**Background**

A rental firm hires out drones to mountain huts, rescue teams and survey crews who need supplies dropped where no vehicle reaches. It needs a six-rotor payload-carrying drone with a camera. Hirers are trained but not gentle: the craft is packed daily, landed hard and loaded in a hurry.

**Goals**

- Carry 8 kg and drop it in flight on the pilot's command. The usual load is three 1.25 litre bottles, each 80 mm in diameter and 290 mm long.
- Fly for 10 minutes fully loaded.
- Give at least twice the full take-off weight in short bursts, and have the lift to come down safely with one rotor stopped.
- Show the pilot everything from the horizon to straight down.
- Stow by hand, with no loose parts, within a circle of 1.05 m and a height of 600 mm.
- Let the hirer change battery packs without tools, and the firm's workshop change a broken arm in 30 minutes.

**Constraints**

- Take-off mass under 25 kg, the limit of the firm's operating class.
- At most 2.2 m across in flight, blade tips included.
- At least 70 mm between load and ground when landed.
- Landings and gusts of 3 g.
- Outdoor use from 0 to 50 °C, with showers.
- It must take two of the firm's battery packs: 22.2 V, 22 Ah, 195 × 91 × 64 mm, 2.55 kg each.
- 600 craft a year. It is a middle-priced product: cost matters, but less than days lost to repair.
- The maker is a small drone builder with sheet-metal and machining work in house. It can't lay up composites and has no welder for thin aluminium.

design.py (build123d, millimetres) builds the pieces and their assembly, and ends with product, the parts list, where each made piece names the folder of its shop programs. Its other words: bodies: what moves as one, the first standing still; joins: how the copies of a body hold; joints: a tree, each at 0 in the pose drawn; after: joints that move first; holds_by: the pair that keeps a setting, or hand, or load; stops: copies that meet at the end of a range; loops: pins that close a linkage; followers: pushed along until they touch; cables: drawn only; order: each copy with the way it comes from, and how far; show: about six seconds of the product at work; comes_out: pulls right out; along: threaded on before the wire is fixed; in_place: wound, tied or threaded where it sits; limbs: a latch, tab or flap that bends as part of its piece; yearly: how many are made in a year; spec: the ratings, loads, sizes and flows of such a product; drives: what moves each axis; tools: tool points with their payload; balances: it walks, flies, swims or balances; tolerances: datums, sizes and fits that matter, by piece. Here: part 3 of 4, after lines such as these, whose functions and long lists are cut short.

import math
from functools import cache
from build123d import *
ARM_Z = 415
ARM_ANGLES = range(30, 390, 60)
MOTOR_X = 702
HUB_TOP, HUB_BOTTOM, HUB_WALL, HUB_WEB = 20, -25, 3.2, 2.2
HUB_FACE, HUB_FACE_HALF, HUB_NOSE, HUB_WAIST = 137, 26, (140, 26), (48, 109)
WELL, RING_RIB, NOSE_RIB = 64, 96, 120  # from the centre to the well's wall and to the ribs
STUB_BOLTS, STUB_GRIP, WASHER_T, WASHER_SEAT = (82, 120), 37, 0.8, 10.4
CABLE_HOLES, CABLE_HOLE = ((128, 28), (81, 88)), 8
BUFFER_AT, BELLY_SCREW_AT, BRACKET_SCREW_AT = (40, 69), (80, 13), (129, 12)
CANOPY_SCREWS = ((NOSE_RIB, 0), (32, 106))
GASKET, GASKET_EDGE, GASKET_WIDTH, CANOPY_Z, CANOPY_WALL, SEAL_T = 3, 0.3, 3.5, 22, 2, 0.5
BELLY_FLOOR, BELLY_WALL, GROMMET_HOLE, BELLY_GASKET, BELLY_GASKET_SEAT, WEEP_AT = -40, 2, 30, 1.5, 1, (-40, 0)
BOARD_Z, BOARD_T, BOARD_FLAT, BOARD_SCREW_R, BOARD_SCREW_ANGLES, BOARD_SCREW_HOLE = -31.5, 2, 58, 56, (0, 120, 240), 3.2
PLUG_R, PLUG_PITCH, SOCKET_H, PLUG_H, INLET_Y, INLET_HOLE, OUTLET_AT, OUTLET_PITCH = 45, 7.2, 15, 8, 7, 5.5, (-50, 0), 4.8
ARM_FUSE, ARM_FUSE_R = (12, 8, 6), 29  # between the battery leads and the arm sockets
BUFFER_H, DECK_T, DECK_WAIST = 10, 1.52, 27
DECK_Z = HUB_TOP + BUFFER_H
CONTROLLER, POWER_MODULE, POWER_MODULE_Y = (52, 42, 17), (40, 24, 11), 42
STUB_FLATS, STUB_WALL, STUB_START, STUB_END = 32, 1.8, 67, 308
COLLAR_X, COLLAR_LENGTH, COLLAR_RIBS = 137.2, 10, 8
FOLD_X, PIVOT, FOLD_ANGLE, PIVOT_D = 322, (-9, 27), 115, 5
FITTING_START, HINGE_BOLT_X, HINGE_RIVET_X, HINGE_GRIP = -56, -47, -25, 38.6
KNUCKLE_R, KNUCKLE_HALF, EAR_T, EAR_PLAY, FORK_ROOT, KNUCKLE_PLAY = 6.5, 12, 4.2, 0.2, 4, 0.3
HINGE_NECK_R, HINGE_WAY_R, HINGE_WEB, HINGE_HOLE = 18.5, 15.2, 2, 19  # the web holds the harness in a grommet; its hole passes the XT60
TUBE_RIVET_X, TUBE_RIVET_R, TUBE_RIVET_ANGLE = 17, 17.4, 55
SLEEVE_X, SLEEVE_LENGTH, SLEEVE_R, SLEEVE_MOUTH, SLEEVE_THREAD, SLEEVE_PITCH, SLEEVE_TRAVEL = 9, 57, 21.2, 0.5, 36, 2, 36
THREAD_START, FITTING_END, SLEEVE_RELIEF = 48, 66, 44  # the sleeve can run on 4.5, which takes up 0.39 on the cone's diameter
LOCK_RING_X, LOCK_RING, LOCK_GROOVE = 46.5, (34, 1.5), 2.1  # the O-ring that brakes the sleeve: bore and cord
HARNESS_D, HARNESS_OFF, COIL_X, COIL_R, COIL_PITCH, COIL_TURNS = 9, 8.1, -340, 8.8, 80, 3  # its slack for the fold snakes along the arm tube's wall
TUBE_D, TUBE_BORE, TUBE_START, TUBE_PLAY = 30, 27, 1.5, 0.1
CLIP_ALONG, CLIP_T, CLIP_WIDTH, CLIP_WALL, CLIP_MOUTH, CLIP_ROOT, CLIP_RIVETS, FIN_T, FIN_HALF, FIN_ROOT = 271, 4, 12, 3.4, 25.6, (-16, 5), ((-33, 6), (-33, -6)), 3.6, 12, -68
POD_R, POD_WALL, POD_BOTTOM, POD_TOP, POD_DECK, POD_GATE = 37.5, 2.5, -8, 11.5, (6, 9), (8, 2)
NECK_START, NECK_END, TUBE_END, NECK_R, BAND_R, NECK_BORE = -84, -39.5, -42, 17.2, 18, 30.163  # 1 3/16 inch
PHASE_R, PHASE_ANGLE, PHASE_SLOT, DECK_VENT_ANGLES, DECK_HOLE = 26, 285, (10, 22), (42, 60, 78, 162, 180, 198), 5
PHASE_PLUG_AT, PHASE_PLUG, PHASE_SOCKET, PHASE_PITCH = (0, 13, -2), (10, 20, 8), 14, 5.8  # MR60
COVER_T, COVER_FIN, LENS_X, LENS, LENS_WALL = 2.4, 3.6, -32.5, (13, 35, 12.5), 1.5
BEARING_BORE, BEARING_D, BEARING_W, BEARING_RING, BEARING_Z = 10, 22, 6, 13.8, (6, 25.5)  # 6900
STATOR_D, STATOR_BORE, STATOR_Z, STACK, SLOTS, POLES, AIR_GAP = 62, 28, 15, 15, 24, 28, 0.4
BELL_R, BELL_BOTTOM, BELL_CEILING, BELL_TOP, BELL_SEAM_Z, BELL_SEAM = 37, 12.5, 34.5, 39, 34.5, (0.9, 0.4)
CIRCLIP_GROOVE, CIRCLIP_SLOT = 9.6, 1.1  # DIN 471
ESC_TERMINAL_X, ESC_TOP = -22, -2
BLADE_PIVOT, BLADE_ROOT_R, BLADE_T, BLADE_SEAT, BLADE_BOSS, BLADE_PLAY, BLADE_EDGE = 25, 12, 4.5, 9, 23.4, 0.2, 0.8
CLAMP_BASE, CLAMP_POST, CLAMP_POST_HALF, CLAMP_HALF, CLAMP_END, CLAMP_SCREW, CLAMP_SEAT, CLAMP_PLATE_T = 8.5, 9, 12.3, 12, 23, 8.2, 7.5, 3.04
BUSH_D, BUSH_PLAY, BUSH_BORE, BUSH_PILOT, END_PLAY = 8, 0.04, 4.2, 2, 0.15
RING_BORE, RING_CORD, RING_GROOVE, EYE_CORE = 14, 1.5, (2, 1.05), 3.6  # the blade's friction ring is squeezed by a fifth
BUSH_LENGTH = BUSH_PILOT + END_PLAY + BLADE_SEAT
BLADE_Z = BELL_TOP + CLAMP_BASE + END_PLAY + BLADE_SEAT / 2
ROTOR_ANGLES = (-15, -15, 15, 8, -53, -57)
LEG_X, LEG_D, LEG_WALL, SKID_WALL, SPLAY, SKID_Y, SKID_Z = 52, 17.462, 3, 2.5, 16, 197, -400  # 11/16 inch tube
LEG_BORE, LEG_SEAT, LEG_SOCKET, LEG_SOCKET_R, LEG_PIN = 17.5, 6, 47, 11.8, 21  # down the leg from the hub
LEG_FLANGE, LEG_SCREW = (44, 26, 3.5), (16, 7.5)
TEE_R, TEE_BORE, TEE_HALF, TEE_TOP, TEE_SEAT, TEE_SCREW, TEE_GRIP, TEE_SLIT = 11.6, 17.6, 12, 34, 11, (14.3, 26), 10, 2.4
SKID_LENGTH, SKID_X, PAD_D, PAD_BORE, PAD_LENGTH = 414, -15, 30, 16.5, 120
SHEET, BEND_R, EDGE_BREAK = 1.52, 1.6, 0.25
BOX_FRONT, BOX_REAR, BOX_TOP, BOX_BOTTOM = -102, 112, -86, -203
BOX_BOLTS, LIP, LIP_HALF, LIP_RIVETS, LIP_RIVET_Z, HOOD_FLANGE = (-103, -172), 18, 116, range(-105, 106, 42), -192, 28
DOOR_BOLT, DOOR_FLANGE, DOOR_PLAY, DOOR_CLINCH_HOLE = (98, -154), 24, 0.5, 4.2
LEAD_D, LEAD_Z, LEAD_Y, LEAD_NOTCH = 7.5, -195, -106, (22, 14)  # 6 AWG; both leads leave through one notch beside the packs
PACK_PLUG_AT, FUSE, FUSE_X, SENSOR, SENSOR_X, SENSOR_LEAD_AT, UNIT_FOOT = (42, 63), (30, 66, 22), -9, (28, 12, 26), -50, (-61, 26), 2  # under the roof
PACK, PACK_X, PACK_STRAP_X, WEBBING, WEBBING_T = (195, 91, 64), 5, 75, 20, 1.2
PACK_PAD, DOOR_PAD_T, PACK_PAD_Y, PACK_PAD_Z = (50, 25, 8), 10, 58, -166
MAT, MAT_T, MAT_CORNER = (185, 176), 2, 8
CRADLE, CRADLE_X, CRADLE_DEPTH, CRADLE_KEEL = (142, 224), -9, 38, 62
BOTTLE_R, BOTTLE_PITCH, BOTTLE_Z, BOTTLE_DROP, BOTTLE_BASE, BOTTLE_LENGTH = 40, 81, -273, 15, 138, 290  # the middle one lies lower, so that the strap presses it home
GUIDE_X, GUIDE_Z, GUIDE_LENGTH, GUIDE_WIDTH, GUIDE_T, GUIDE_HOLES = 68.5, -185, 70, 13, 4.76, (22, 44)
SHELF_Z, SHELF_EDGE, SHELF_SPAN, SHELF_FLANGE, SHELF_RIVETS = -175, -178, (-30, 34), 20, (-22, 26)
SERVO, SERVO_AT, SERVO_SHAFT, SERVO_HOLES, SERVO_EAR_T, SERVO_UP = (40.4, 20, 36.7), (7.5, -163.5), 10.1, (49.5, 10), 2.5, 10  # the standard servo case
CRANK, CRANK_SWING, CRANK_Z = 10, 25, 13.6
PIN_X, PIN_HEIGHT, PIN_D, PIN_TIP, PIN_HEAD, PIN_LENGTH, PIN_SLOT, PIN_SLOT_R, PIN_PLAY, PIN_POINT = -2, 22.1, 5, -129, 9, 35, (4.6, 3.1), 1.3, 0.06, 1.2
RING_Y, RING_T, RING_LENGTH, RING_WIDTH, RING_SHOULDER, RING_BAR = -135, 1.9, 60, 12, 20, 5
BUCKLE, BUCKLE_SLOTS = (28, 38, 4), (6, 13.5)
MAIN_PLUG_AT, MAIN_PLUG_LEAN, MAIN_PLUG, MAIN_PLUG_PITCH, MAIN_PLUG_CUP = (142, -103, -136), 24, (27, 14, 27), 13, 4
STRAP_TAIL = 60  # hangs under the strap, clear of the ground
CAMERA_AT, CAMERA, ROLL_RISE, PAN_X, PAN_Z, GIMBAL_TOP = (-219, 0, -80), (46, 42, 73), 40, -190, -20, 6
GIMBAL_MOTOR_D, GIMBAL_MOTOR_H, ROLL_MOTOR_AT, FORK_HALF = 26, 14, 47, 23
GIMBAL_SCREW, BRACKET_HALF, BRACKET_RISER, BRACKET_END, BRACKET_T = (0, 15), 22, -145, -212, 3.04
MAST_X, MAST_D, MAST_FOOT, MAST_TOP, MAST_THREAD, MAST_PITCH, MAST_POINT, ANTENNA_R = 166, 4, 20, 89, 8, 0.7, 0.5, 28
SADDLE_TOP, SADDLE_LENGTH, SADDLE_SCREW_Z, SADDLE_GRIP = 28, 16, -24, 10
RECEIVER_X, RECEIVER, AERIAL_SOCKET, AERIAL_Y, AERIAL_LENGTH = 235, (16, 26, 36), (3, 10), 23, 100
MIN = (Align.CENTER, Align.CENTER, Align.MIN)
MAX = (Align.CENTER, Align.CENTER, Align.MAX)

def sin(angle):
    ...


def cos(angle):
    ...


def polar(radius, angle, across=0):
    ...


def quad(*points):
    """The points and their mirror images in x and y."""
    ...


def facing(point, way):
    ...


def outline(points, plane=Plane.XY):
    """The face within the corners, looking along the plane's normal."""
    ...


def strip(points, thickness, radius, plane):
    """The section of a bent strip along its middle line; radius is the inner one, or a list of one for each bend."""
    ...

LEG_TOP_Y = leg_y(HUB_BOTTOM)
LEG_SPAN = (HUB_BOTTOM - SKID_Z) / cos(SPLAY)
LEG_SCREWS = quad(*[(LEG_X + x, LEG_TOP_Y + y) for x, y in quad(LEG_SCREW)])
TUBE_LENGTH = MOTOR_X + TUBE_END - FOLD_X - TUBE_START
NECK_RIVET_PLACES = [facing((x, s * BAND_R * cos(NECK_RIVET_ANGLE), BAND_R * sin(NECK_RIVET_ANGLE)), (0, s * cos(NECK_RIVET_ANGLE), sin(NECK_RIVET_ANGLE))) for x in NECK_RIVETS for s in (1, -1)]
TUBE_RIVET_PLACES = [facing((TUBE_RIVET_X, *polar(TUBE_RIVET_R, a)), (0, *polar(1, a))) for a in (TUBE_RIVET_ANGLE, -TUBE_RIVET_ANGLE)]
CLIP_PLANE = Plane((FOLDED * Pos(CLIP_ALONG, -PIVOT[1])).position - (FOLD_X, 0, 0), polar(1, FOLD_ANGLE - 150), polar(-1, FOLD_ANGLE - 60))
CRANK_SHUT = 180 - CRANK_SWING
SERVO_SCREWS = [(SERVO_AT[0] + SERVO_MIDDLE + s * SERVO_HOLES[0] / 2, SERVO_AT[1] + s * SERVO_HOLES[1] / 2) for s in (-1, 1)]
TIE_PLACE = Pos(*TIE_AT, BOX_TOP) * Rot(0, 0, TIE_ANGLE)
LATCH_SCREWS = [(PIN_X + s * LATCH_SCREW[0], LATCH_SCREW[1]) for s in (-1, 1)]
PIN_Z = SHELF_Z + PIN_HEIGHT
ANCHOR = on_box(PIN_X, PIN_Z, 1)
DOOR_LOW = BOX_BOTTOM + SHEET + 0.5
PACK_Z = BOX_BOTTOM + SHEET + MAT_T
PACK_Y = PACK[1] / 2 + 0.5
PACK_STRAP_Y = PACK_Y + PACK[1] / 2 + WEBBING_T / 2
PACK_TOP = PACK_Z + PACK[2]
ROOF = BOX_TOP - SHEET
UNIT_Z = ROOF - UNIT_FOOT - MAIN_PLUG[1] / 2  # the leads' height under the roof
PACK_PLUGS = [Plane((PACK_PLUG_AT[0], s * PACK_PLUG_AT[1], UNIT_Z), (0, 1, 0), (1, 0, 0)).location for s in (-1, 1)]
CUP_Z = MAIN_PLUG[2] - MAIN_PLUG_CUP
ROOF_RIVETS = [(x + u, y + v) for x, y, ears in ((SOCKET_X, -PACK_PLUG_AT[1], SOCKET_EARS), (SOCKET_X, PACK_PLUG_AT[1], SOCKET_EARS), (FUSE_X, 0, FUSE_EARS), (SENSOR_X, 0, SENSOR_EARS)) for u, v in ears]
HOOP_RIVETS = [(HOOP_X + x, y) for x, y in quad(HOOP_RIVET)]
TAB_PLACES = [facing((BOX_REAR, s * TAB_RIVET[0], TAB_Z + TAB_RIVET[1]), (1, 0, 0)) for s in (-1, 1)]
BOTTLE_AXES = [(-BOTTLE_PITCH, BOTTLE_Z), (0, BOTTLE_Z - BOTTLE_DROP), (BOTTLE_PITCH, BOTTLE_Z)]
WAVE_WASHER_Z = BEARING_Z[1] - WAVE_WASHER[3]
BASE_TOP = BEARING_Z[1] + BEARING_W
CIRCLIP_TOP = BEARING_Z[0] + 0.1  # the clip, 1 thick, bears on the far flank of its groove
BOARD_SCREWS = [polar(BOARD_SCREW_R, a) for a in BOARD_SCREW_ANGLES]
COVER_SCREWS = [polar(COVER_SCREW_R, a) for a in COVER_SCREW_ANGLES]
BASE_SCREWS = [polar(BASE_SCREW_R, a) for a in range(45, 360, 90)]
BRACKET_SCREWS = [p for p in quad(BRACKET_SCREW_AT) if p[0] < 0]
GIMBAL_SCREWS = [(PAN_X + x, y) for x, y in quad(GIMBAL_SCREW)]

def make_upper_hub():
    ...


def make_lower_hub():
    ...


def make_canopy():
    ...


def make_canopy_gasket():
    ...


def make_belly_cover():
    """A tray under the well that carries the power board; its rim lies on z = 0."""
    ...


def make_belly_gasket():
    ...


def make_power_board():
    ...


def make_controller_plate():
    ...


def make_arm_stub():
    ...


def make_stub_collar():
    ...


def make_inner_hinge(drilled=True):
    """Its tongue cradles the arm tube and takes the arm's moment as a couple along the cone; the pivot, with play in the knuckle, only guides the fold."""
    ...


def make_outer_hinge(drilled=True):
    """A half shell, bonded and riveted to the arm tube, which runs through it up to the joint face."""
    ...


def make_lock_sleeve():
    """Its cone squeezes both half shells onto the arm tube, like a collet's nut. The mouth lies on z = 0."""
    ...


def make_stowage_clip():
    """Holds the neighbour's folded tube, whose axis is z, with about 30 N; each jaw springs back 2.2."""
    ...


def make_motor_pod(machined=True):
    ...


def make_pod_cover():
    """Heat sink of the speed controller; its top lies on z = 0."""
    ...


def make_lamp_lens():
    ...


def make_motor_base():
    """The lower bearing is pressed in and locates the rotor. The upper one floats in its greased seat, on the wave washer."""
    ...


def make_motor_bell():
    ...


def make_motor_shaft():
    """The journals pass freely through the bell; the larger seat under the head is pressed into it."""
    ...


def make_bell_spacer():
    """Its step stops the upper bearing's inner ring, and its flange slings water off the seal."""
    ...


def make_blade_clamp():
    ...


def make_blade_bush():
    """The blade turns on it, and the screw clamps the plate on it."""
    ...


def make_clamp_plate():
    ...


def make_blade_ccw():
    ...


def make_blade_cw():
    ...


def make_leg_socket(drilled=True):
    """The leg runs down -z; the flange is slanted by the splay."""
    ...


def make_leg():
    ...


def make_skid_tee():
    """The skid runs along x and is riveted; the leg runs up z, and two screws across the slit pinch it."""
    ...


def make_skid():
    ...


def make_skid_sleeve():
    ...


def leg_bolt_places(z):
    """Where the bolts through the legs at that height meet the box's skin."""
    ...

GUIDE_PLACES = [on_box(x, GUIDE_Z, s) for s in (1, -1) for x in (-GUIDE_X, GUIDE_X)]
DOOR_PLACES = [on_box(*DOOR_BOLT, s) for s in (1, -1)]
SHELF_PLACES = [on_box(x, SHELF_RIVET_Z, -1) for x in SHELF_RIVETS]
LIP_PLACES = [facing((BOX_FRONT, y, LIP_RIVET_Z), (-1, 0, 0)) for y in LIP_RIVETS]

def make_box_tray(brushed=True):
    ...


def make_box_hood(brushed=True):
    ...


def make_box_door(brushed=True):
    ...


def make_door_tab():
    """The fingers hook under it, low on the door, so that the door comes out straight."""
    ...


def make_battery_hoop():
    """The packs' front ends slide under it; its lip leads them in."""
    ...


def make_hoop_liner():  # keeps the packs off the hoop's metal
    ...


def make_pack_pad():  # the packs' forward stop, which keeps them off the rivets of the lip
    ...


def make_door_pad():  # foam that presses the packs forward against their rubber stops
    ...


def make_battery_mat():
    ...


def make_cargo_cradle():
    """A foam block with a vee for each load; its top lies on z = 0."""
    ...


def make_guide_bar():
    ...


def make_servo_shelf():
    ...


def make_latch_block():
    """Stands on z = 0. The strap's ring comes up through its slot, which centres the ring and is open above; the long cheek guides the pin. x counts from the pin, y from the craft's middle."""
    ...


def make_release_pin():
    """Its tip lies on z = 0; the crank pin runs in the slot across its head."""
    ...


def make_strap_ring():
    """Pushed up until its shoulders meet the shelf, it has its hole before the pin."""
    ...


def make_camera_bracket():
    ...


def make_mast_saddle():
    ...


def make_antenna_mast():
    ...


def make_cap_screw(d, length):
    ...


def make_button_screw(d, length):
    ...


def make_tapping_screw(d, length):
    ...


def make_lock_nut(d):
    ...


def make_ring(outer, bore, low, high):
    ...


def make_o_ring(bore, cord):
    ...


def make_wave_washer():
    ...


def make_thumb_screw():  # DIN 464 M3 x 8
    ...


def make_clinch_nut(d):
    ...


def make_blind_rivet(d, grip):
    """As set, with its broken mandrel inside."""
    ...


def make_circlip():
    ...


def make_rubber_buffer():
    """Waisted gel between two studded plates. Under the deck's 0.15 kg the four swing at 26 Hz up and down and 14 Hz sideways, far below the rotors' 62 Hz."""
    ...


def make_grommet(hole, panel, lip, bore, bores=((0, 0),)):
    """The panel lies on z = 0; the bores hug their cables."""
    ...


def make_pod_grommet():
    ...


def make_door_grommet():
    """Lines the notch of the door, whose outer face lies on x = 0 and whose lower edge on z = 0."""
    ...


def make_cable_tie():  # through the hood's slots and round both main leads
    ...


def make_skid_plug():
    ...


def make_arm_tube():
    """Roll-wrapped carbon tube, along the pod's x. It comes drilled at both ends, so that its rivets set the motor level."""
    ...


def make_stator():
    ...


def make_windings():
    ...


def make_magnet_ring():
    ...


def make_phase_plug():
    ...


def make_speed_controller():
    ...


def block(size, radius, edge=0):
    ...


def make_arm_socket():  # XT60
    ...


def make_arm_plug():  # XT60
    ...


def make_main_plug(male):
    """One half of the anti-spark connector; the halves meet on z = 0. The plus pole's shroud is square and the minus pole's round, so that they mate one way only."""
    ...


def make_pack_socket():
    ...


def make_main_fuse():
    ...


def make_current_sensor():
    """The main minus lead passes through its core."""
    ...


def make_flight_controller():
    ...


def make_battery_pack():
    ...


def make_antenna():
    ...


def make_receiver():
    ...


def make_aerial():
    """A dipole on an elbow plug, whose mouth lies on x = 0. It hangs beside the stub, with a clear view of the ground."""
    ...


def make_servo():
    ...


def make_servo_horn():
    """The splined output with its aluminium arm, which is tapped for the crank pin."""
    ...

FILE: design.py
def make_crank_pin():  # ISO 2342 M3 x 12; its plain shank runs in the release pin's slot
    with BuildPart() as pin:
        Cylinder(1.5, 12, align=MIN)
        chamfer(pin.edges().filter_by(GeomType.CIRCLE), 0.3)
        with Locations((0, 0, 12)):
            Box(3, 0.4, 1, align=MAX, mode=Mode.SUBTRACT)
    return pin.part


# Bought: the gimbal camera, about the camera's pivot

ROLL_PLANE = Plane((0, 0, 0), (sin(ROLL_RISE), 0, -cos(ROLL_RISE)), (cos(ROLL_RISE), 0, sin(ROLL_RISE)))
PAN_AT = Vector(PAN_X, 0, PAN_Z) - CAMERA_AT
ROLL_END = ROLL_MOTOR_AT + GIMBAL_MOTOR_H
GIMBAL_MOTORS = [Pos(PAN_AT), ROLL_PLANE.offset(ROLL_MOTOR_AT).location, facing((0, GIMBAL_MOTOR_H - FORK_HALF, 0), (0, -1, 0))]


def make_gimbal_stator():
    r = GIMBAL_MOTOR_D / 2
    with BuildPart() as stator:
        revolve(outline([(1.55, 3), (r - 2.3, 3), (r - 2.3, 9), (5, 9), (5, 10.3), (r, 10.3), (r, GIMBAL_MOTOR_H), (1.55, GIMBAL_MOTOR_H)], Plane.XZ), Axis.Z)
    return stator.part


def make_gimbal_rotor():
    r = GIMBAL_MOTOR_D / 2
    with BuildPart() as rotor:
        revolve(outline([(0, 0), (r, 0), (r, 10), (r - 2, 10), (r - 2, 2), (3, 2), (3, 3), (1.5, 3), (1.5, GIMBAL_MOTOR_H - 1), (0, GIMBAL_MOTOR_H - 1)], Plane.XZ), Axis.Z)
    return rotor.part


def make_gimbal_base():
    """Control box and its two dampers."""
    top = GIMBAL_TOP - PAN_Z
    with BuildPart() as base:
        with Locations(PAN_AT):
            with Locations((0, 0, GIMBAL_MOTOR_H)):
                add(block((32, 40, top - GIMBAL_MOTOR_H - 6), 8))
            with Locations(*[(*p, top) for p in quad(GIMBAL_SCREW)]):
                Cylinder(4.5, 6, align=MAX)
                Cylinder(1.5, 8, align=MAX, mode=Mode.SUBTRACT)
    return base.part


def make_gimbal_yoke():
    back = ROLL_PLANE.offset(ROLL_END)
    with BuildPart() as yoke:
        with BuildSketch(back):
            Circle(GIMBAL_MOTOR_D / 2 + 1)
            Rectangle(25, 20, align=(Align.MAX, Align.CENTER))
        extrude(amount=4)
        with Locations(PAN_AT):
            Cylinder(GIMBAL_MOTOR_D / 2 + 2, 3, align=MAX)
        split(bisect_by=Plane.XY.offset(PAN_AT.Z), keep=Keep.BOTTOM)
    return yoke.part


def make_gimbal_fork():
    with BuildPart() as fork:
        across = Plane((0, 0, 0), ROLL_PLANE.z_dir, ROLL_PLANE.x_dir)
        extrude(strip([(0, -FORK_HALF - 1.5), (ROLL_MOTOR_AT - 1.5, -FORK_HALF - 1.5), (ROLL_MOTOR_AT - 1.5, FORK_HALF + 1.5), (0, FORK_HALF + 1.5)], 3, 6, across), 6.5, both=True)
        with Locations(facing((0, FORK_HALF, 0), (0, 1, 0)), facing((0, -FORK_HALF, 0), (0, -1, 0))):
            Cone(10, 8, 4.5, align=MIN)
    return fork.part


CAMERA_OFF = (-4, -1.5)


def make_camera_head():
    with BuildPart() as head:
        with BuildSketch(Plane.XZ):
            with Locations(CAMERA_OFF):
                RectangleRounded(CAMERA[0], CAMERA[2], 19)
        extrude(amount=CAMERA[1] / 2, both=True)
        fillet(head.edges().filter_by(lambda e: abs(e.center().Y) > 1), 5)
        with BuildSketch(Plane.XZ):  # seam between the shells
            with Locations(CAMERA_OFF):
                RectangleRounded(CAMERA[0] + 1, CAMERA[2] + 1, 19.5)
                RectangleRounded(CAMERA[0] - 1, CAMERA[2] - 1, 18.5, mode=Mode.SUBTRACT)
        extrude(amount=0.4, both=True, mode=Mode.SUBTRACT)
        with Locations(*[facing((CAMERA_OFF[0] + x, 0, CAMERA_OFF[1] + CAMERA[2] / 2 - 3), (0, 1, 0)) for x in (-10, 10)]):  # screw lugs of the shells
            Cylinder(3, 16)
        with Locations(facing((0, 0, 0), (0, 1, 0))):  # bosses on the tilt axis
            Cylinder(GIMBAL_MOTOR_D / 2 + 3, 2 * FORK_HALF - 1)
        with Locations(GIMBAL_MOTORS[2]):
            Cylinder(GIMBAL_MOTOR_D / 2 + 0.3, GIMBAL_MOTOR_H, align=MIN, mode=Mode.SUBTRACT)
        with Locations(facing((CAMERA_OFF[0] - CAMERA[0] / 2, 0, 4), (1, 0, 0))):
            Cylinder(11, 8, align=MIN, mode=Mode.SUBTRACT)
    return head.part

def make_camera_lens():
    with BuildPart() as lens:
        with Locations(facing((CAMERA_OFF[0] - CAMERA[0] / 2 + 0.5, 0, 4), (1, 0, 0))):
            Cylinder(11, 7.5, align=MIN)
            Cone(8, 5, 1.5, align=MIN, mode=Mode.SUBTRACT)
    return lens.part


# Bought: straps and the load

NEAR_RING = Plane((PIN_X, RING_Y, PIN_Z), (1, 0, 0), (0, -1, 0)).location
FAR_RING = ANCHOR * Pos(0, 0, RING_T / 2)
STRAP_Z = BOTTLE_Z - BOTTLE_DROP - BOTTLE_R - WEBBING_T / 2  # under the middle load


def make_battery_strap():
    low, high = BOX_BOTTOM - WEBBING_T, PACK_TOP + WEBBING_T
    with BuildPart() as strap:
        with BuildSketch(Plane.YZ):
            with Locations((0, (low + high) / 2)):
                RectangleRounded(2 * PACK_STRAP_Y + WEBBING_T, high - low, 1 + WEBBING_T)
                RectangleRounded(2 * PACK_STRAP_Y - WEBBING_T, high - low - 2 * WEBBING_T, 1, mode=Mode.SUBTRACT)
        extrude(amount=WEBBING / 2, both=True)
    return strap.part


def make_cargo_strap(side):
    """From its sewn eye on the ring, round the load, through the buckle, and on as a loose tail."""
    ring = FAR_RING if side > 0 else NEAR_RING
    bar, under = RING_LENGTH + 2 + RING_BAR / 2, STRAP_Z - BUCKLE[2] - WEBBING_T
    start, bend = [(ring * Pos(0, -bar - down)).position for down in (RING_BAR / 2 + 0.5, RING_BAR + 6)]
    wrap, edge = BOTTLE_R + WEBBING_T / 2, BUCKLE[1] / 2 + 2
    meets, leaves = [math.degrees(math.atan2(z - BOTTLE_Z, y - BOTTLE_PITCH) + s * math.acos(wrap / math.hypot(y - BOTTLE_PITCH, z - BOTTLE_Z))) for y, z, s in ((abs(bend.Y), bend.Z, -1), (edge, under, 1))]
    corner = polar(wrap / cos((meets - leaves) / 2), (meets + leaves) / 2)
    path = [(start.Y, start.Z), (bend.Y, bend.Z), (side * (BOTTLE_PITCH + corner[0]), BOTTLE_Z + corner[1]),
            (side * edge, under), (side * BUCKLE_SLOTS[1], under), (side * BUCKLE_SLOTS[1], STRAP_Z), (side * BUCKLE_SLOTS[0], STRAP_Z), (side * BUCKLE_SLOTS[0], under - STRAP_TAIL)]
    with BuildPart() as strap:
        extrude(strip(path, WEBBING_T, [6, BOTTLE_R, 10, 0.6, 0.6, 0.6], Plane.YZ.offset(PIN_X)), WEBBING / 2, both=True)
        with Locations(ring * Pos(0, -bar)):
            Box(WEBBING, RING_BAR + 2 * WEBBING_T, RING_T + 2 * WEBBING_T)
            Box(WEBBING, RING_BAR, RING_T, mode=Mode.SUBTRACT)
    return strap.part


def make_buckle():
    with BuildPart() as buckle:
        with BuildSketch():
            RectangleRounded(BUCKLE[0], BUCKLE[1], 4)
            with Locations(*quad(*[(0, y) for y in BUCKLE_SLOTS])):
                Rectangle(WEBBING + 1, 2 * WEBBING_T, mode=Mode.SUBTRACT)
        extrude(amount=-BUCKLE[2])
    return buckle.part


BOTTLE_NECK = 13


def make_bottle():
    with BuildPart() as bottle:
        with BuildSketch(Plane.XZ):
            with BuildLine():
                Line((0, 5), (24, 0))
                ThreePointArc((24, 0), (36, 9), (BOTTLE_R, 26))
                waist = [(BOTTLE_R - inward, z + dz) for z in (44, 60, 76, 92, 178, 192) for inward, dz in ((0, -3), (1.5, 0), (0, 3))]
                Polyline((BOTTLE_R, 26), *waist, (BOTTLE_R, 204))
                ThreePointArc((BOTTLE_R, 204), (32, 240), (BOTTLE_NECK, 270))
                Polyline((BOTTLE_NECK, 270), (16, 272), (16, 274), (BOTTLE_NECK, 274), (BOTTLE_NECK, BOTTLE_LENGTH), (0, BOTTLE_LENGTH), (0, 5))
            make_face()
        revolve(axis=Axis.Z)
        for k in range(5):  # valleys between its five feet
            with Locations(Rot(0, 0, 72 * k + 20) * Pos(30, 0, 4) * Rot(0, 62, 0)):
                Cylinder(7, 60, mode=Mode.SUBTRACT)
    return bottle.part


def make_bottle_cap():
    with BuildPart() as cap:
        revolve(outline([(BOTTLE_NECK, -15), (15, -15), (15, 1), (14, 2), (0, 2), (0, 0), (BOTTLE_NECK, 0)], Plane.XZ), Axis.Z)
    return cap.part


# Places

CRAFT = Pos(0, 0, ARM_Z)
ARMS = [CRAFT * Rot(0, 0, a) for a in ARM_ANGLES]
FOLDS = [arm * Pos(FOLD_X, 0, 0) for arm in ARMS]
CLIPS = [fold * CLIP_PLANE.location for fold in FOLDS]
MOTORS = [arm * Pos(MOTOR_X, 0, 0) for arm in ARMS]
ROTORS = [motor * Rot(0, 0, turn - a) for motor, turn, a in zip(MOTORS, ROTOR_ANGLES, ARM_ANGLES)]
BLADES = [rotor * Rot(0, 0, a) * Pos(BLADE_PIVOT, 0, BLADE_Z) for rotor in ROTORS for a in (0, 180)]
LEGS = [CRAFT * Rot(0, 0, turn) * Pos(x, LEG_TOP_Y, HUB_BOTTOM) * Rot(SPLAY, 0, 0) for turn in (0, 180) for x in (-LEG_X, LEG_X)]
TEES = [leg * Pos(0, 0, -LEG_SPAN) for leg in LEGS]
SKIDS = [CRAFT * Pos(SKID_X, s * SKID_Y, SKID_Z) * Rot(turn, 0, 0) for s, turn in ((1, SPLAY), (-1, 180 - SPLAY))]
SADDLE = ARMS[2] * Pos(MAST_X, 0, 0)
RADIO = ARMS[4] * Pos(RECEIVER_X, 0, STUB_FLATS / 2)
GIMBAL = CRAFT * Pos(*CAMERA_AT)
SHELF = CRAFT * Pos(0, 0, SHELF_Z)
SERVO_PLACE = SHELF * Pos(*SERVO_AT)
HORN = SERVO_PLACE * Rot(0, 0, CRANK_SHUT)
MAIN_PLUG_PLACE = CRAFT * Pos(*MAIN_PLUG_AT) * Rot(0, -MAIN_PLUG_LEAN, 0)
BOTTLES = [CRAFT * facing((BOTTLE_BASE, y, z), (-1, 0, 0)) for y, z in BOTTLE_AXES]
OUT, DOWN, LEFT, RIGHT = Rot(0, 90, 0), Rot(180, 0, 0), Rot(-90, 0, 0), Rot(90, 0, 0)  # turn z to +x, -z, +y, -y
INSIDE = Pos(0, 0, -SHEET) * DOWN  # from the skin of the box to the far face of its sheet

if __name__ == "__main__":
    stub, collar, inner_hinge, outer_hinge, sleeve, clip, tube = make_arm_stub(), make_stub_collar(), make_inner_hinge(), make_outer_hinge(), make_lock_sleeve(), make_stowage_clip(), make_arm_tube()
    pod, pod_cover, lens, base, bell, shaft, spacer = make_motor_pod(), make_pod_cover(), make_lamp_lens(), make_motor_base(), make_motor_bell(), make_motor_shaft(), make_bell_spacer()
    stator, windings, magnet_ring, speed_controller, circlip = make_stator(), make_windings(), make_magnet_ring(), make_speed_controller(), make_circlip()
    outer_ring, inner_ring = make_ring(BEARING_D, BEARING_RING + 0.2, 0, BEARING_W), make_ring(BEARING_RING, BEARING_BORE, 0, BEARING_W)
    clamp, clamp_plate, blade_ccw, blade_cw, bush = make_blade_clamp(), make_clamp_plate(), make_blade_ccw(), make_blade_cw(), make_blade_bush()
    o_ring, lock_ring, wave_washer, phase_plug = make_o_ring(RING_BORE, RING_CORD), make_o_ring(*LOCK_RING), make_wave_washer(), make_phase_plug()
    washer_m4, nylon_washer, insert_m3, insert_m4 = make_ring(9, 4.3, 0, WASHER_T), make_ring(7, 3.2, 0, SEAL_T), make_ring(4, 3, -5, 0), make_ring(5, 4, -8, 0)
    leg_socket, leg, tee, skid, skid_sleeve, skid_plug = make_leg_socket(), make_leg(), make_skid_tee(), make_skid(), make_skid_sleeve(), make_skid_plug()
    guide_bar, ring, pack, pack_pad, door_pad, bottle, cap, buffer = make_guide_bar(), make_strap_ring(), make_battery_pack(), make_pack_pad(), make_door_pad(), make_bottle(), make_bottle_cap(), make_rubber_buffer()
    main_plug, pack_socket, thumb_screw, fold_grommet = make_main_plug(True), make_pack_socket(), make_thumb_screw(), make_grommet(HINGE_HOLE, HINGE_WEB, 2, HARNESS_D)
    arm_socket, arm_plug, arm_fuse, gimbal_stator, gimbal_rotor = make_arm_socket(), make_arm_plug(), block(ARM_FUSE, 1), make_gimbal_stator(), make_gimbal_rotor()
    m3x8, m3x12, m3x16, m4x45, m5x40 = make_cap_screw(3, 8), make_cap_screw(3, 12), make_cap_screw(3, 16), make_cap_screw(4, 45), make_cap_screw(5, 40)
    button_m3, button_m4 = make_button_screw(3, 8), {length: make_button_screw(4, length) for length in (6, 10, 20, 25, 30, 45)}
    nut_m3, nut_m4, nut_m5, clinch_nut, door_nut = make_lock_nut(3), make_lock_nut(4), make_lock_nut(5), make_clinch_nut(4), make_clinch_nut(3)
    tapping_29, tapping_35, tapping_42 = make_tapping_screw(2.9, 9.5), make_tapping_screw(3.5, 13), make_tapping_screw(4.2, 16)
    hinge_rivet, clip_rivet = make_blind_rivet(4, (HINGE_GRIP - STUB_FLATS) / 2 + STUB_WALL), make_blind_rivet(3.2, CLIP_T + FIN_T)
    pod_rivet, box_rivet, pod_grommet = make_blind_rivet(3.2, BAND_R - TUBE_BORE / 2 + 0.1), make_blind_rivet(3.2, 2 * SHEET), make_pod_grommet()
    tee_rivet, tube_rivet, roof_rivet = make_blind_rivet(3.2, TEE_R - LEG_D / 2 + SKID_WALL + 0.2), make_blind_rivet(3.2, TUBE_RIVET_R - TUBE_BORE / 2 + 0.1), make_blind_rivet(3.2, SHEET + UNIT_FOOT)
    fork_top = KNUCKLE_HALF + EAR_PLAY + EAR_T
    assembly = Compound(children=[
        CRAFT * make_lower_hub(),  # Lower hub-1
        CRAFT * make_upper_hub(),  # Upper hub-1
        CRAFT * Pos(0, 0, CANOPY_Z) * make_canopy(),  # Canopy-1
        CRAFT * Pos(0, 0, HUB_TOP) * make_canopy_gasket(),  # Canopy gasket-1
        *[CRAFT * Pos(*p, CANOPY_Z) * insert_m3 for p in quad(*CANOPY_SCREWS)],  # Canopy insert
        *[CRAFT * Pos(*p, CANOPY_Z + CANOPY_WALL) * nylon_washer for p in quad(*CANOPY_SCREWS)],  # Sealing washer
        *[CRAFT * Pos(*p, CANOPY_Z + CANOPY_WALL + SEAL_T) * m3x8 for p in quad(*CANOPY_SCREWS)],  # Canopy screw
        CRAFT * Pos(0, 0, HUB_BOTTOM) * make_belly_cover(),  # Belly cover-1
        *[CRAFT * Pos(*p, HUB_BOTTOM - 3) * DOWN * tapping_35 for p in quad(BELLY_SCREW_AT)],  # Belly screw
        CRAFT * Pos(0, 0, HUB_BOTTOM) * make_belly_gasket(),  # Belly gasket-1
        CRAFT * Pos(0, 0, BELLY_FLOOR) * make_grommet(GROMMET_HOLE, BELLY_WALL, 2.5, LEAD_D, quad((0, INLET_Y))),  # Grommet-1
        CRAFT * Pos(0, 0, BOARD_Z) * make_power_board(),  # Power board-1
        *[CRAFT * Pos(*p, BOARD_Z + BOARD_T) * tapping_29 for p in BOARD_SCREWS],  # Board screw
        *[arm * Pos(PLUG_R, 0, BOARD_Z + BOARD_T) * arm_socket for arm in ARMS],  # Arm socket
        *[arm * Pos(ARM_FUSE_R, 0, BOARD_Z + BOARD_T) * arm_fuse for arm in ARMS],  # Arm fuse
        *[arm * Pos(PLUG_R, 0, BOARD_Z + BOARD_T + SOCKET_H) * arm_plug for arm in ARMS],  # Arm plug
        *[place * insert_m4 for place in (*[CRAFT * Pos(*p, HUB_TOP) for p in quad(BUFFER_AT)], SADDLE * Pos(0, 0, SADDLE_TOP))],  # Insert M4
        *[CRAFT * Pos(*p, HUB_TOP) * buffer for p in quad(BUFFER_AT)],  # Rubber buffer
        CRAFT * Pos(0, 0, DECK_Z) * make_controller_plate(),  # Controller plate-1
        *[CRAFT * Pos(*p, DECK_Z + DECK_T) * nut_m4 for p in quad(BUFFER_AT)],  # Buffer nut
        CRAFT * Pos(0, 0, DECK_Z + DECK_T) * make_flight_controller(),  # Flight controller-1
        CRAFT * Pos(0, POWER_MODULE_Y, DECK_Z + DECK_T) * block(POWER_MODULE, 2, 1),  # Power module-1
        CRAFT * Pos(HUB_NOSE[0], 0, 0) * OUT * block((20, 26, 8), 4, 3),  # Status lamp-1
        *[arm * Pos(STUB_START, 0, 0) * stub for arm in ARMS],  # Arm stub
        *[arm * Pos(x, 0, z) * washer_m4 for z in (STUB_GRIP / 2, -STUB_GRIP / 2 - WASHER_T) for arm in ARMS for x in STUB_BOLTS],  # Stub washer
        *[arm * Pos(x, 0, STUB_GRIP / 2 + WASHER_T) * m4x45 for arm in ARMS for x in STUB_BOLTS],  # Stub bolt
        *[arm * Pos(x, 0, -STUB_GRIP / 2 - WASHER_T) * DOWN * nut_m4 for arm in ARMS for x in STUB_BOLTS],  # Stub nut
        *[arm * Pos(COLLAR_X, 0, 0) * OUT * collar for arm in ARMS],  # Stub collar
        *[fold * inner_hinge for fold in FOLDS],  # Inner hinge
        *[fold * Pos(HINGE_BOLT_X, -HINGE_GRIP / 2, 0) * RIGHT * button_m4[45] for fold in FOLDS],  # Hinge bolt
        *[fold * Pos(HINGE_BOLT_X, HINGE_GRIP / 2, 0) * LEFT * nut_m4 for fold in FOLDS],  # Hinge nut
        *[fold * Pos(HINGE_RIVET_X, -HINGE_GRIP / 2, 0) * RIGHT * hinge_rivet for fold in FOLDS],  # Hinge rivet
        *[fold * Pos(-HINGE_WEB, 0, 0) * OUT * fold_grommet for fold in FOLDS],  # Fold grommet
        *[place * clip for place in CLIPS],  # Stowage clip
        *[place * Pos(*p, CLIP_T) * clip_rivet for place in CLIPS for p in CLIP_RIVETS],  # Clip rivet
        *[fold * outer_hinge for fold in FOLDS],  # Outer hinge
        *[fold * Pos(*PIVOT, fork_top) * m5x40 for fold in FOLDS],  # Pivot bolt
        *[fold * Pos(*PIVOT, -fork_top) * DOWN * nut_m5 for fold in FOLDS],  # Pivot nut
        *[fold * Pos(LOCK_RING_X, 0, 0) * OUT * lock_ring for fold in FOLDS],  # Sleeve O-ring
        *[fold * Pos(SLEEVE_X - SLEEVE_MOUTH, 0, 0) * OUT * Rot(0, 0, 30) * sleeve for fold in FOLDS],  # Lock sleeve
        *[motor * tube for motor in MOTORS],  # Arm tube
        *[fold * place * tube_rivet for fold in FOLDS for place in TUBE_RIVET_PLACES],  # Tube rivet
        *[motor * pod for motor in MOTORS],  # Motor pod
        *[motor * Pos(TUBE_END, 0, 0) * pod_grommet for motor in MOTORS],  # Pod grommet
        *[motor * place * pod_rivet for motor in MOTORS for place in NECK_RIVET_PLACES],  # Pod rivet
        *[motor * base for motor in MOTORS],  # Motor base
        *[motor * Pos(*p, POD_DECK[0]) * DOWN * m3x8 for motor in MOTORS for p in BASE_SCREWS],  # Base screw, thread lock
        *[motor * Pos(0, 0, z) * outer_ring for motor in MOTORS for z in BEARING_Z],  # Bearing outer ring
        *[motor * Pos(0, 0, z) * inner_ring for motor in MOTORS for z in BEARING_Z],  # Bearing inner ring
        *[motor * stator for motor in MOTORS],  # Stator
        *[motor * windings for motor in MOTORS],  # Stator windings
        *[motor * speed_controller for motor in MOTORS],  # Speed controller
        *[motor * phase_plug for motor in MOTORS],  # Phase plug
        *[motor * Pos(0, 0, POD_BOTTOM) * pod_cover for motor in MOTORS],  # Pod cover
        *[motor * Pos(*p, POD_BOTTOM - COVER_T) * DOWN * m3x8 for motor in MOTORS for p in COVER_SCREWS],  # Cover screw, thread lock
        *[motor * Pos(LENS_X, 0, POD_BOTTOM - COVER_T) * lens for motor in MOTORS],  # Lamp lens
        *[rotor * bell for rotor in ROTORS],  # Motor bell
        *[rotor * magnet_ring for rotor in ROTORS],  # Magnet ring
        *[rotor * shaft for rotor in ROTORS],  # Motor shaft
        *[rotor * Pos(0, 0, BASE_TOP) * spacer for rotor in ROTORS],  # Bell spacer
        *[motor * Pos(0, 0, WAVE_WASHER_Z) * wave_washer for motor in MOTORS],  # Wave washer
        *[rotor * Pos(0, 0, CIRCLIP_TOP - CIRCLIP_SLOT) * circlip for rotor in ROTORS],  # Circlip
        *[rotor * Pos(0, 0, BELL_TOP) * clamp for rotor in ROTORS],  # Propeller clamp
        *[rotor * Pos(*p, BELL_TOP + CLAMP_SEAT) * m3x12 for rotor in ROTORS for p in quad((CLAMP_SCREW, CLAMP_SCREW))],  # Clamp screw, thread lock
        *[rotor * Pos(0, 0, BLADE_Z + BLADE_SEAT / 2) * clamp_plate for rotor in ROTORS],  # Clamp plate
        *[place * blade_ccw for k, place in enumerate(BLADES) if k // 2 % 2 == 0],  # Propeller blade CCW
        *[place * blade_cw for k, place in enumerate(BLADES) if k // 2 % 2 == 1],  # Propeller blade CW
        *[place * Pos(0, 0, (RING_GROOVE[1] - END_PLAY - BLADE_SEAT) / 2) * o_ring for place in BLADES],  # Friction ring
        *[place * Pos(0, 0, BLADE_SEAT / 2 - BUSH_LENGTH) * bush for place in BLADES],  # Blade bush
        *[place * Pos(0, 0, BLADE_SEAT / 2 + CLAMP_PLATE_T) * button_m4[20] for place in BLADES],  # Blade screw, thread lock
        *[place * leg_socket for place in LEGS],  # Leg socket
        *[CRAFT * Pos(*p, HUB_BOTTOM - LEG_FLANGE[2]) * DOWN * tapping_42 for p in LEG_SCREWS],  # Socket screw
        *[place * leg for place in LEGS],  # Leg
        *[place * Pos(0, LEG_SOCKET_R, -LEG_PIN) * LEFT * button_m4[30] for place in LEGS],  # Leg bolt
        *[place * Pos(0, -LEG_SOCKET_R, -LEG_PIN) * RIGHT * nut_m4 for place in LEGS],  # Leg nut
        *[place * tee for place in TEES],  # Skid tee
        *[place * Pos(s * TEE_SCREW[0], TEE_GRIP / 2, TEE_SCREW[1]) * LEFT * m3x16 for place in TEES for s in (1, -1)],  # Tee screw
        *[place * Pos(s * TEE_SCREW[0], -TEE_GRIP / 2, TEE_SCREW[1]) * RIGHT * nut_m3 for place in TEES for s in (1, -1)],  # Tee nut
        *[place * Pos(0, -TEE_R, 0) * RIGHT * tee_rivet for place in TEES],  # Tee rivet
        *[place * skid for place in SKIDS],  # Skid
        *[place * Pos(s * (SKID_LENGTH - PAD_LENGTH) / 2, 0, 0) * skid_sleeve for place in SKIDS for s in (1, -1)],  # Skid sleeve
        *[place * facing((s * SKID_LENGTH / 2, 0, 0), (s, 0, 0)) * skid_plug for place in SKIDS for s in (1, -1)],  # Skid plug
        CRAFT * make_box_tray(),  # Box tray-1
        CRAFT * make_box_hood(),  # Box hood-1
        CRAFT * make_box_door(),  # Box door-1
        CRAFT * make_door_tab(),  # Door tab-1
        CRAFT * make_battery_hoop(),  # Battery hoop-1
        CRAFT * make_hoop_liner(),  # Hoop liner-1
        *[CRAFT * place * box_rivet for place in LIP_PLACES + [p * Pos(0, 0, SHEET) for p in SHELF_PLACES + TAB_PLACES] + [Pos(*p, BOX_BOTTOM) * DOWN for p in HOOP_RIVETS]],  # Box rivet
        *[CRAFT * place * INSIDE * clinch_nut for place in leg_bolt_places(BOX_BOLTS[1]) + GUIDE_PLACES + [ANCHOR]],  # Tray nut
        *[CRAFT * place * Pos(0, 0, -SHEET) * INSIDE * clinch_nut for place in leg_bolt_places(BOX_BOLTS[0])],  # Hood nut
        *[CRAFT * place * Pos(0, 0, -SHEET - DOOR_PLAY) * INSIDE * door_nut for place in DOOR_PLACES],  # Door nut
        *[CRAFT * place * Pos(0, 0, LEG_D) * button_m4[25] for z in BOX_BOLTS for place in leg_bolt_places(z)],  # Box bolt, thread lock
        *[CRAFT * place * thumb_screw for place in DOOR_PLACES],  # Door screw, thread lock
        CRAFT * Pos(BOX_REAR, LEAD_Y, DOOR_LOW) * make_door_grommet(),  # Door grommet-1
        CRAFT * Pos(*SENSOR_LEAD_AT, ROOF) * make_grommet(8, SHEET, 1.5, 3),  # Roof grommet-1
        CRAFT * TIE_PLACE * make_cable_tie(),  # Lead tie-1
        CRAFT * Pos(PACK_X, 0, PACK_Z - MAT_T) * make_battery_mat(),  # Battery mat-1
        *[CRAFT * Pos(PACK_X, y, PACK_Z) * pack for y in (-PACK_Y, PACK_Y)],  # Battery pack
        *[CRAFT * Plane((BOX_FRONT + SHEET, s * PACK_PAD_Y, PACK_PAD_Z), (0, 1, 0), (1, 0, 0)).location * pack_pad for s in (-1, 1)],  # Pack pad
        *[CRAFT * Plane((BOX_REAR - SHEET, s * PACK_PAD_Y, PACK_PAD_Z), (0, 1, 0), (-1, 0, 0)).location * door_pad for s in (-1, 1)],  # Door pad
        CRAFT * Pos(PACK_STRAP_X, 0, 0) * make_battery_strap(),  # Battery strap-1
        *[CRAFT * place * main_plug for place in PACK_PLUGS],  # Pack plug
        *[CRAFT * place * pack_socket for place in PACK_PLUGS],  # Pack socket
        CRAFT * Pos(FUSE_X, 0, ROOF) * make_main_fuse(),  # Main fuse-1
        CRAFT * Pos(SENSOR_X, 0, ROOF) * make_current_sensor(),  # Current sensor-1
        *[CRAFT * Pos(*p, BOX_TOP) * roof_rivet for p in ROOF_RIVETS],  # Roof rivet
        MAIN_PLUG_PLACE * main_plug,  # Main plug-1
        MAIN_PLUG_PLACE * make_main_plug(False),  # Main socket-1
        CRAFT * Pos(CRADLE_X, 0, BOX_BOTTOM) * make_cargo_cradle(),  # Cargo cradle-1
        *[CRAFT * place * guide_bar for place in GUIDE_PLACES],  # Guide bar
        *[CRAFT * place * Pos(0, 0, GUIDE_T) * washer_m4 for place in GUIDE_PLACES],  # Guide washer
        *[CRAFT * place * Pos(0, 0, GUIDE_T + WASHER_T) * button_m4[10] for place in GUIDE_PLACES],  # Guide screw, thread lock
        CRAFT * ANCHOR * Pos(0, 0, RING_T) * button_m4[6],  # Anchor screw, thread lock-1
        CRAFT * make_servo_shelf(),  # Servo shelf-1
        SERVO_PLACE * make_servo(),  # Release servo-1
        HORN * make_servo_horn(),  # Servo horn-1
        HORN * Pos(CRANK, 0, CRANK_Z) * make_crank_pin(),  # Crank pin-1
        *[SHELF * Pos(*p, SERVO_EAR_T) * button_m4[10] for p in SERVO_SCREWS],  # Servo screw
        *[SHELF * Pos(*p, -SHEET) * DOWN * nut_m4 for p in SERVO_SCREWS],  # Servo nut
        SHELF * Pos(PIN_X, 0, 0) * make_latch_block(),  # Latch block-1
        *[SHELF * Pos(*p, -SHEET) * DOWN * m3x8 for p in LATCH_SCREWS],  # Latch screw, thread lock
        CRAFT * Pos(PIN_X, PIN_TIP, PIN_Z) * LEFT * make_release_pin(),  # Release pin-1
        *[CRAFT * place * ring for place in (NEAR_RING, FAR_RING)],  # Strap ring
        CRAFT * make_cargo_strap(-1),  # Release strap-1
        CRAFT * make_cargo_strap(1),  # Anchor strap-1
        CRAFT * Pos(PIN_X, 0, STRAP_Z - WEBBING_T / 2) * make_buckle(),  # Buckle-1
        *[place * bottle for place in BOTTLES],  # Water bottle
        *[place * Pos(0, 0, BOTTLE_LENGTH) * cap for place in BOTTLES],  # Bottle cap
        CRAFT * make_camera_bracket(),  # Camera bracket-1
        *[CRAFT * Pos(*p, HUB_BOTTOM - BRACKET_T) * DOWN * tapping_35 for p in BRACKET_SCREWS],  # Bracket screw
        *[CRAFT * Pos(*p, GIMBAL_TOP + BRACKET_T) * button_m3 for p in GIMBAL_SCREWS],  # Gimbal screw, thread lock
        GIMBAL * make_gimbal_base(),  # Gimbal base-1
        GIMBAL * make_gimbal_yoke(),  # Gimbal yoke-1
        GIMBAL * make_gimbal_fork(),  # Gimbal fork-1
        GIMBAL * make_camera_head(),  # Camera head-1
        GIMBAL * make_camera_lens(),  # Camera lens-1

        *[GIMBAL * place * gimbal_stator for place in GIMBAL_MOTORS],  # Gimbal motor stator
        *[GIMBAL * place * gimbal_rotor for place in GIMBAL_MOTORS],  # Gimbal motor rotor
        SADDLE * make_mast_saddle(),  # Mast saddle-1
        SADDLE * Pos(0, SADDLE_GRIP / 2, SADDLE_SCREW_Z) * LEFT * m3x16,  # Saddle screw-1
        SADDLE * Pos(0, -SADDLE_GRIP / 2, SADDLE_SCREW_Z) * RIGHT * nut_m3,  # Saddle nut-1
        SADDLE * Pos(0, 0, MAST_FOOT) * make_antenna_mast(),  # Antenna mast-1
        SADDLE * Pos(0, 0, MAST_TOP) * make_antenna(),  # GNSS antenna-1
        RADIO * make_receiver(),  # Radio receiver-1
        RADIO * Pos(RECEIVER[0] / 2 + 1.5, *AERIAL_SOCKET) * make_aerial(),  # Radio aerial-1
    ])


def at(place, *point):
    return list((place * Pos(*point)).position) if point else list(place.position)


def way(place, *direction):
    return list(((place * Pos(*direction)).position - place.position).normalized())


def copies(name, count, k=0):
    """The k-th run of count copies."""
    return [f"{name}-{k * count + n + 1}" for n in range(count)]


def thread(male, d, pitch, start, end):
    return {"male": male, "d": d, "pitch": pitch, "from": list(start), "to": list(end)}


def made(folder, material, finish, **more):
    return {"folder": folder, "material": material, "finish": finish, **more}


def bought(name, material, finish, grams, **more):
    return {"bought": name, "material": material, "finish": finish, "grams": grams, **more}


def put(names, direction=(0, 0, 1), travel=30):
    return {"put": [names] if isinstance(names, str) else names, "from": list(direction), "travel": travel}


def fit(name, places, direction, travel, first=1):
    """One step for each copy, along a direction of its own place."""
    return [put(f"{name}-{first + k}", way(place, *direction), travel) for k, place in enumerate(places)]


def cable(d, colour, *points):
    return {"d": d, "finish": f"{colour} plastic", "through": [[body, at(place, *point), way(place, *direction)] for body, place, point, direction in points]}


def on(place, *rows, body="frame"):
    return [(body, place, row[:3], row[3:]) for row in rows]


SIX, UP, BELOW = range(6), (0, 0, 1), (0, 0, -1)
HANDS = [1, -1] * 3
BLADE_NAMES = [f"Propeller blade {'CCW' if HANDS[k] > 0 else 'CW'}-{k // 2 * 2 + n}" for k in SIX for n in (1, 2)]
BLADE_JOINTS = [f"blade {k + 1}{n}" for k in SIX for n in "ab"]
IN_LINE = [hand * ((a - turn + 90) % 180 - 90) for hand, a, turn in zip(HANDS, ARM_ANGLES, ROTOR_ANGLES)]  # turns each propeller along its arm
UNSCREWED = 360 * SLEEVE_TRAVEL / SLEEVE_PITCH  # the sleeve leaves its thread after seven turns, and then slides back
NYLON, ALUMINIUM, SHEET_METAL, DARK, BLACK, GREY = "PA6-GF30", "aluminium 6061-T6", "aluminium 5052-H32", "#222426 plastic", "black anodised", "#4c4f56 paint"
MOTOR = f"frameless brushless outrunner motor {STATOR_D} x {STACK}, {SLOTS} slots, {POLES} poles, magnets N42SH, 180 KV, 12S"
GIMBAL_UNIT = "three-axis gimbal camera 12 V 5 W, brushless motors 2206 with magnetic encoders"
SERVO_UNIT = "digital servo in the standard case, metal gears, potentiometer, 6.8 V, 3.2 N m, with an aluminium arm"
MAIN_UNIT = "keyed anti-spark battery connector, 10 mm bullets, 250 A lasting, 400 A for 60 s"
BOTTLE_UNIT = "PET bottle of water 1.25 l with cap"
SIDE_PLACES = [CRAFT * p for p in leg_bolt_places(BOX_BOTTOM)]


def coil(motor, body):
    """The harness's slack, 55 mm. Held by the fold grommet, the stiff sleeved bundle is drawn out of the arm tube by the fold and pushed back by the unfolding."""
    angles, sweep = range(-90, 360 * COIL_TURNS - 89, 90), 2 * math.pi * COIL_R / COIL_PITCH
    return on(motor, *[(COIL_X + COIL_PITCH * (a - angles[0]) / 360, *polar(COIL_R, a), 1, *polar(sweep, a + 90)) for a in angles], body=body)


def arm_cables(k):
    """Both supply leads and the signal lead run in one braided sleeve, from the stub's mouth to the controller in the pod."""
    arm, motor, outer, port = ARMS[k], MOTORS[k], f"arm {k + 1}", 1 if k in (0, 4, 5) else -1
    plug_top, y, start, (side, up) = BOARD_Z + BOARD_T + SOCKET_H + PLUG_H, math.copysign(1, sin(ARM_ANGLES[k])), STUB_BOLTS[0] - 6, polar(HARNESS_OFF, 20)
    harness = cable(HARNESS_D, "black", *on(arm, (start, side, up, 1, 0, 0), (STUB_BOLTS[1], side, up, 1, 0, 0), (FOLD_X + HINGE_BOLT_X, 0, HARNESS_OFF, 1, 0, 0), (FOLD_X - HINGE_WEB, 0, 0, 1, 0, 0)),
                    *coil(motor, outer), *on(motor, (TUBE_END - 4, 0, 0, 1, 0, 0), (ESC_TERMINAL_X, 0, 0, 1, 0, 0), body=outer))
    tails = [cable(4.2, colour, *on(arm, (PLUG_R, s * PLUG_PITCH / 2, plug_top, *UP), (PLUG_R + 15, 2.5 + s * 3.2, 7.5, 1, 0.3, 0), (start, side + s * 2.15, up + 1, 1, 0, -0.15))) for s, colour in ((1, "red"), (-1, "black"))]
    across = y * (18 if k % 3 == 1 else 12)
    signal = cable(2.5, "white", *on(CRAFT, (port * CONTROLLER[0] / 2, across, DECK_Z + 8, port, 0, 0), (port * 39, across + 2 * y, DECK_Z - 6, *BELOW)), *on(arm, (WELL - 2, 8, -2, 1, 0, 0), (start, side, up - 2.8, 1, 0, 0)))
    x, middle, z = PHASE_PLUG_AT
    phases = [cable(3, colour, *on(motor, (x + PHASE_PLUG[0], middle + s * PHASE_PITCH, z, 1, 0, 0), (22.3 + 3.1 * s, -3, z, 0, -1, 0), (*polar(PHASE_R - 1 + 3.1 * s, PHASE_ANGLE + 29), z + 1, *polar(1, PHASE_ANGLE - 55), 0.1),
                                   (*polar(PHASE_R + 3.1 * s, PHASE_ANGLE), STATOR_Z - 2.5, *UP), body=outer)) for s, colour in ((-1, "yellow"), (0, "blue"), (1, "orange"))]
    return [harness, *tails, signal, *phases]


def main_cables(s, colour, inside):
    """From a pack's socket out through the door to the main plug, and on over the box into the hub."""
    pin, y = s * MAIN_PLUG_PITCH / 2, LEAD_Y - 4 * s
    return [cable(LEAD_D, colour, *on(CRAFT * PACK_PLUGS[s > 0], (pin, 0, -CUP_Z, *BELOW), (pin, 0, -MAIN_PLUG[2], *BELOW)), *on(CRAFT, *inside, (BOX_REAR - 6, y, LEAD_Z, 1, 0, 0), (BOX_REAR + 12, y, LEAD_Z, 1, 0, 0)), *on(MAIN_PLUG_PLACE, (pin, 0, -MAIN_PLUG[2], *UP), (pin, 0, -CUP_Z, *UP))),
            cable(LEAD_D, colour, *on(MAIN_PLUG_PLACE, (pin, 0, CUP_Z, *UP), (pin, 0, MAIN_PLUG[2], *UP)), *on(CRAFT, (108 + 3 * s, -109, BOX_TOP - 5 + 5 * s, -1, -0.05, 0.65), (74 + 3 * s, -96 + 3 * s, BOX_TOP + 10 + 4 * s, -1, 0.7, 0.1)),
                  *on(CRAFT * TIE_PLACE, (0, -s * (LEAD_D + 0.2) / 2, (LEAD_D + 0.4) / 2, 1, 0, 0)), *on(CRAFT, (0, s * INLET_Y, BELLY_FLOOR - 4, *UP), (0, s * INLET_Y, BOARD_Z, *UP)))]


def pack_cables(side):
    """A pack's own leads to its plug, and the link from its socket to the fuse."""
    place, y = CRAFT * PACK_PLUGS[side > 0], side * PACK_PLUG_AT[1]
    leads = [cable(LEAD_D, colour, *on(CRAFT, (PACK_X + PACK[0] / 2 - 8, y + s * MAIN_PLUG_PITCH / 2, PACK_TOP, *UP)), *on(place, *[(s * MAIN_PLUG_PITCH / 2, 0, z, *BELOW) for z in (MAIN_PLUG[2], CUP_Z)])) for s, colour in ((-1, "red"), (1, "black"))]
    return [*leads, cable(LEAD_D, "red" if side > 0 else "black", *on(place, *[(-side * MAIN_PLUG_PITCH / 2, 0, -z, *BELOW) for z in (CUP_Z, MAIN_PLUG[2])]), *on(CRAFT, (FUSE_X, side * FUSE[1] / 2, UNIT_Z, 0, -side, 0)))]


def through_hub(hole, sx, sy, port):
    """Up through a hole in the hub's web, and over the ribs to the flight controller."""
    x, y = CABLE_HOLES[hole]
    inward = (-sx, -0.2 * sy, 0.15) if hole == 0 else (-0.5 * sx, -sy, 0.15)
    over = (sx * (x - 16), sy * (y - 3), HUB_TOP + 7) if hole == 0 else (sx * (x - 8), sy * (y - 15), HUB_TOP + 7)
    return on(CRAFT, (sx * x, sy * y, HUB_BOTTOM - 2, *UP), (sx * x, sy * y, 11, *UP), (*over, *inward), (sx * CONTROLLER[0] / 2, sy * port, DECK_Z + 13, -sx, 0, 0))


ANTENNA_AT = Vector(*at(SADDLE, 0, 0, MAST_TOP + 3)) - (0, 0, ARM_Z)

product = {
    "name": "Six-rotor cargo drone (folding hexacopter)",
    "yearly": 600,
    "balances": True,
    "pieces": {
        "Lower hub": made("lower_hub", NYLON, DARK),
        "Upper hub": made("upper_hub", NYLON, DARK),
        "Canopy": made("canopy", "ASA", "#1f4fe0 plastic"),
        "Canopy gasket": made("canopy_gasket", "foam", "black rubber"),  # closed-cell EPDM, self-adhesive, squeezed by a third
        "Belly cover": made("belly_cover", NYLON, DARK),
        "Belly gasket": made("belly_gasket", "foam", "black rubber"),
        "Power board": made("power_board", "FR4", "green"),
        "Controller plate": made("controller_plate", SHEET_METAL, BLACK),
        "Arm stub": made("arm_stub", "aluminium 6063-T6", BLACK),
        "Stub collar": made("stub_collar", "TPU", DARK),
        "Inner hinge": made("inner_hinge", NYLON, DARK),
        "Outer hinge": made("outer_hinge", NYLON, DARK, threads=[thread(True, SLEEVE_THREAD, SLEEVE_PITCH, (THREAD_START, 0, 0), (FITTING_END, 0, 0))]),
        "Lock sleeve": made("lock_sleeve", "aluminium 6063-T6", BLACK, threads=[thread(False, SLEEVE_THREAD, SLEEVE_PITCH, (0, 0, SLEEVE_RELIEF), (0, 0, SLEEVE_LENGTH))]),
        "Stowage clip": made("stowage_clip", "PA6", DARK),
        "Motor pod": made("motor_pod", "aluminium A380", "#2b2d31 paint"),
        "Pod cover": made("pod_cover", "aluminium A380", "#2b2d31 paint"),
        "Lamp lens": made("lamp_lens", "PC", "clear"),
        "Motor base": made("motor_base", ALUMINIUM, BLACK),
        "Motor bell": made("motor_bell", ALUMINIUM, BLACK),
        "Motor shaft": made("motor_shaft", "stainless steel 420", "stainless steel"),
        "Bell spacer": made("bell_spacer", "stainless steel 303", "stainless steel"),
        "Propeller clamp": made("blade_clamp", ALUMINIUM, BLACK),
        "Clamp plate": made("clamp_plate", SHEET_METAL, BLACK),
        "Blade bush": made("blade_bush", "stainless steel 303", "stainless steel"),
        "Propeller blade CCW": made("blade_ccw", NYLON, DARK),
        "Propeller blade CW": made("blade_cw", NYLON, DARK),
        "Leg socket": made("leg_socket", NYLON, DARK),
        "Leg": made("leg", ALUMINIUM, BLACK),
        "Skid tee": made("skid_tee", NYLON, DARK),
        "Skid": made("skid", ALUMINIUM, BLACK),
        "Skid sleeve": made("skid_sleeve", "foam", "#2c2d2b rubber"),
        "Box tray": made("box_tray", SHEET_METAL, GREY),
        "Box hood": made("box_hood", SHEET_METAL, GREY),
        "Box door": made("box_door", SHEET_METAL, GREY),
        "Door tab": made("door_tab", SHEET_METAL, GREY),
        "Battery hoop": made("battery_hoop", SHEET_METAL, GREY),
        "Battery mat": made("battery_mat", "rubber EPDM", "black rubber"),
        "Pack pad": made("pack_pad", "rubber EPDM", "black rubber"),
        "Door pad": made("door_pad", "foam", "black rubber"),  # self-adhesive, squeezed by a fifth
        "Cargo cradle": made("cargo_cradle", "foam", "#1c1c1c rubber"),
        "Guide bar": made("guide_bar", SHEET_METAL, BLACK),
        "Servo shelf": made("servo_shelf", SHEET_METAL, GREY),
        "Latch block": made("latch_block", ALUMINIUM, "aluminium"),
        "Release pin": made("release_pin", "stainless steel 303", "stainless steel"),
        "Strap ring": made("strap_ring", "stainless steel 304", "blackened steel"),
        "Camera bracket": made("camera_bracket", SHEET_METAL, BLACK),
        "Mast saddle": made("mast_saddle", "PA12", DARK),
        "Antenna mast": made("antenna_mast", "stainless steel 303", "stainless steel", threads=[thread(True, MAST_D, MAST_PITCH, (0, 0, z), (0, 0, z + MAST_THREAD)) for z in (0, MAST_TOP - MAST_FOOT - MAST_THREAD)]),
        "Arm tube": bought(f"carbon fibre tube {TUBE_D} x {TUBE_BORE}, {TUBE_LENGTH} long, drilled", "carbon fibre", "#34352f plastic", 70),
        "Stator": bought(MOTOR, "electrical steel", "steel", 175),
        "Stator windings": bought(MOTOR, "copper", "copper", 85),
        "Magnet ring": bought(MOTOR, "steel and NdFeB", "steel", 85),
        "Speed controller": bought("field-oriented speed controller (ESC) 12S 80 A, potted, sensorless, with LED and MR60 socket", "FR4, potted", "#20402a plastic", 48),
        "Phase plug": bought("MR60 three-pole plug 60 A", "PA6, brass", "yellow plastic", 4),
        "Wave washer": bought("wave spring washer 17 x 21.5 x 0.3, for a 22 mm housing, 30 N", "spring steel", "bright steel", 0.32, flexible=True),  # free height 1.4; it preloads both bearings
        "Bearing outer ring": {"bought": "BEARING 6900"},
        "Bearing inner ring": {"bought": "BEARING 6900"},
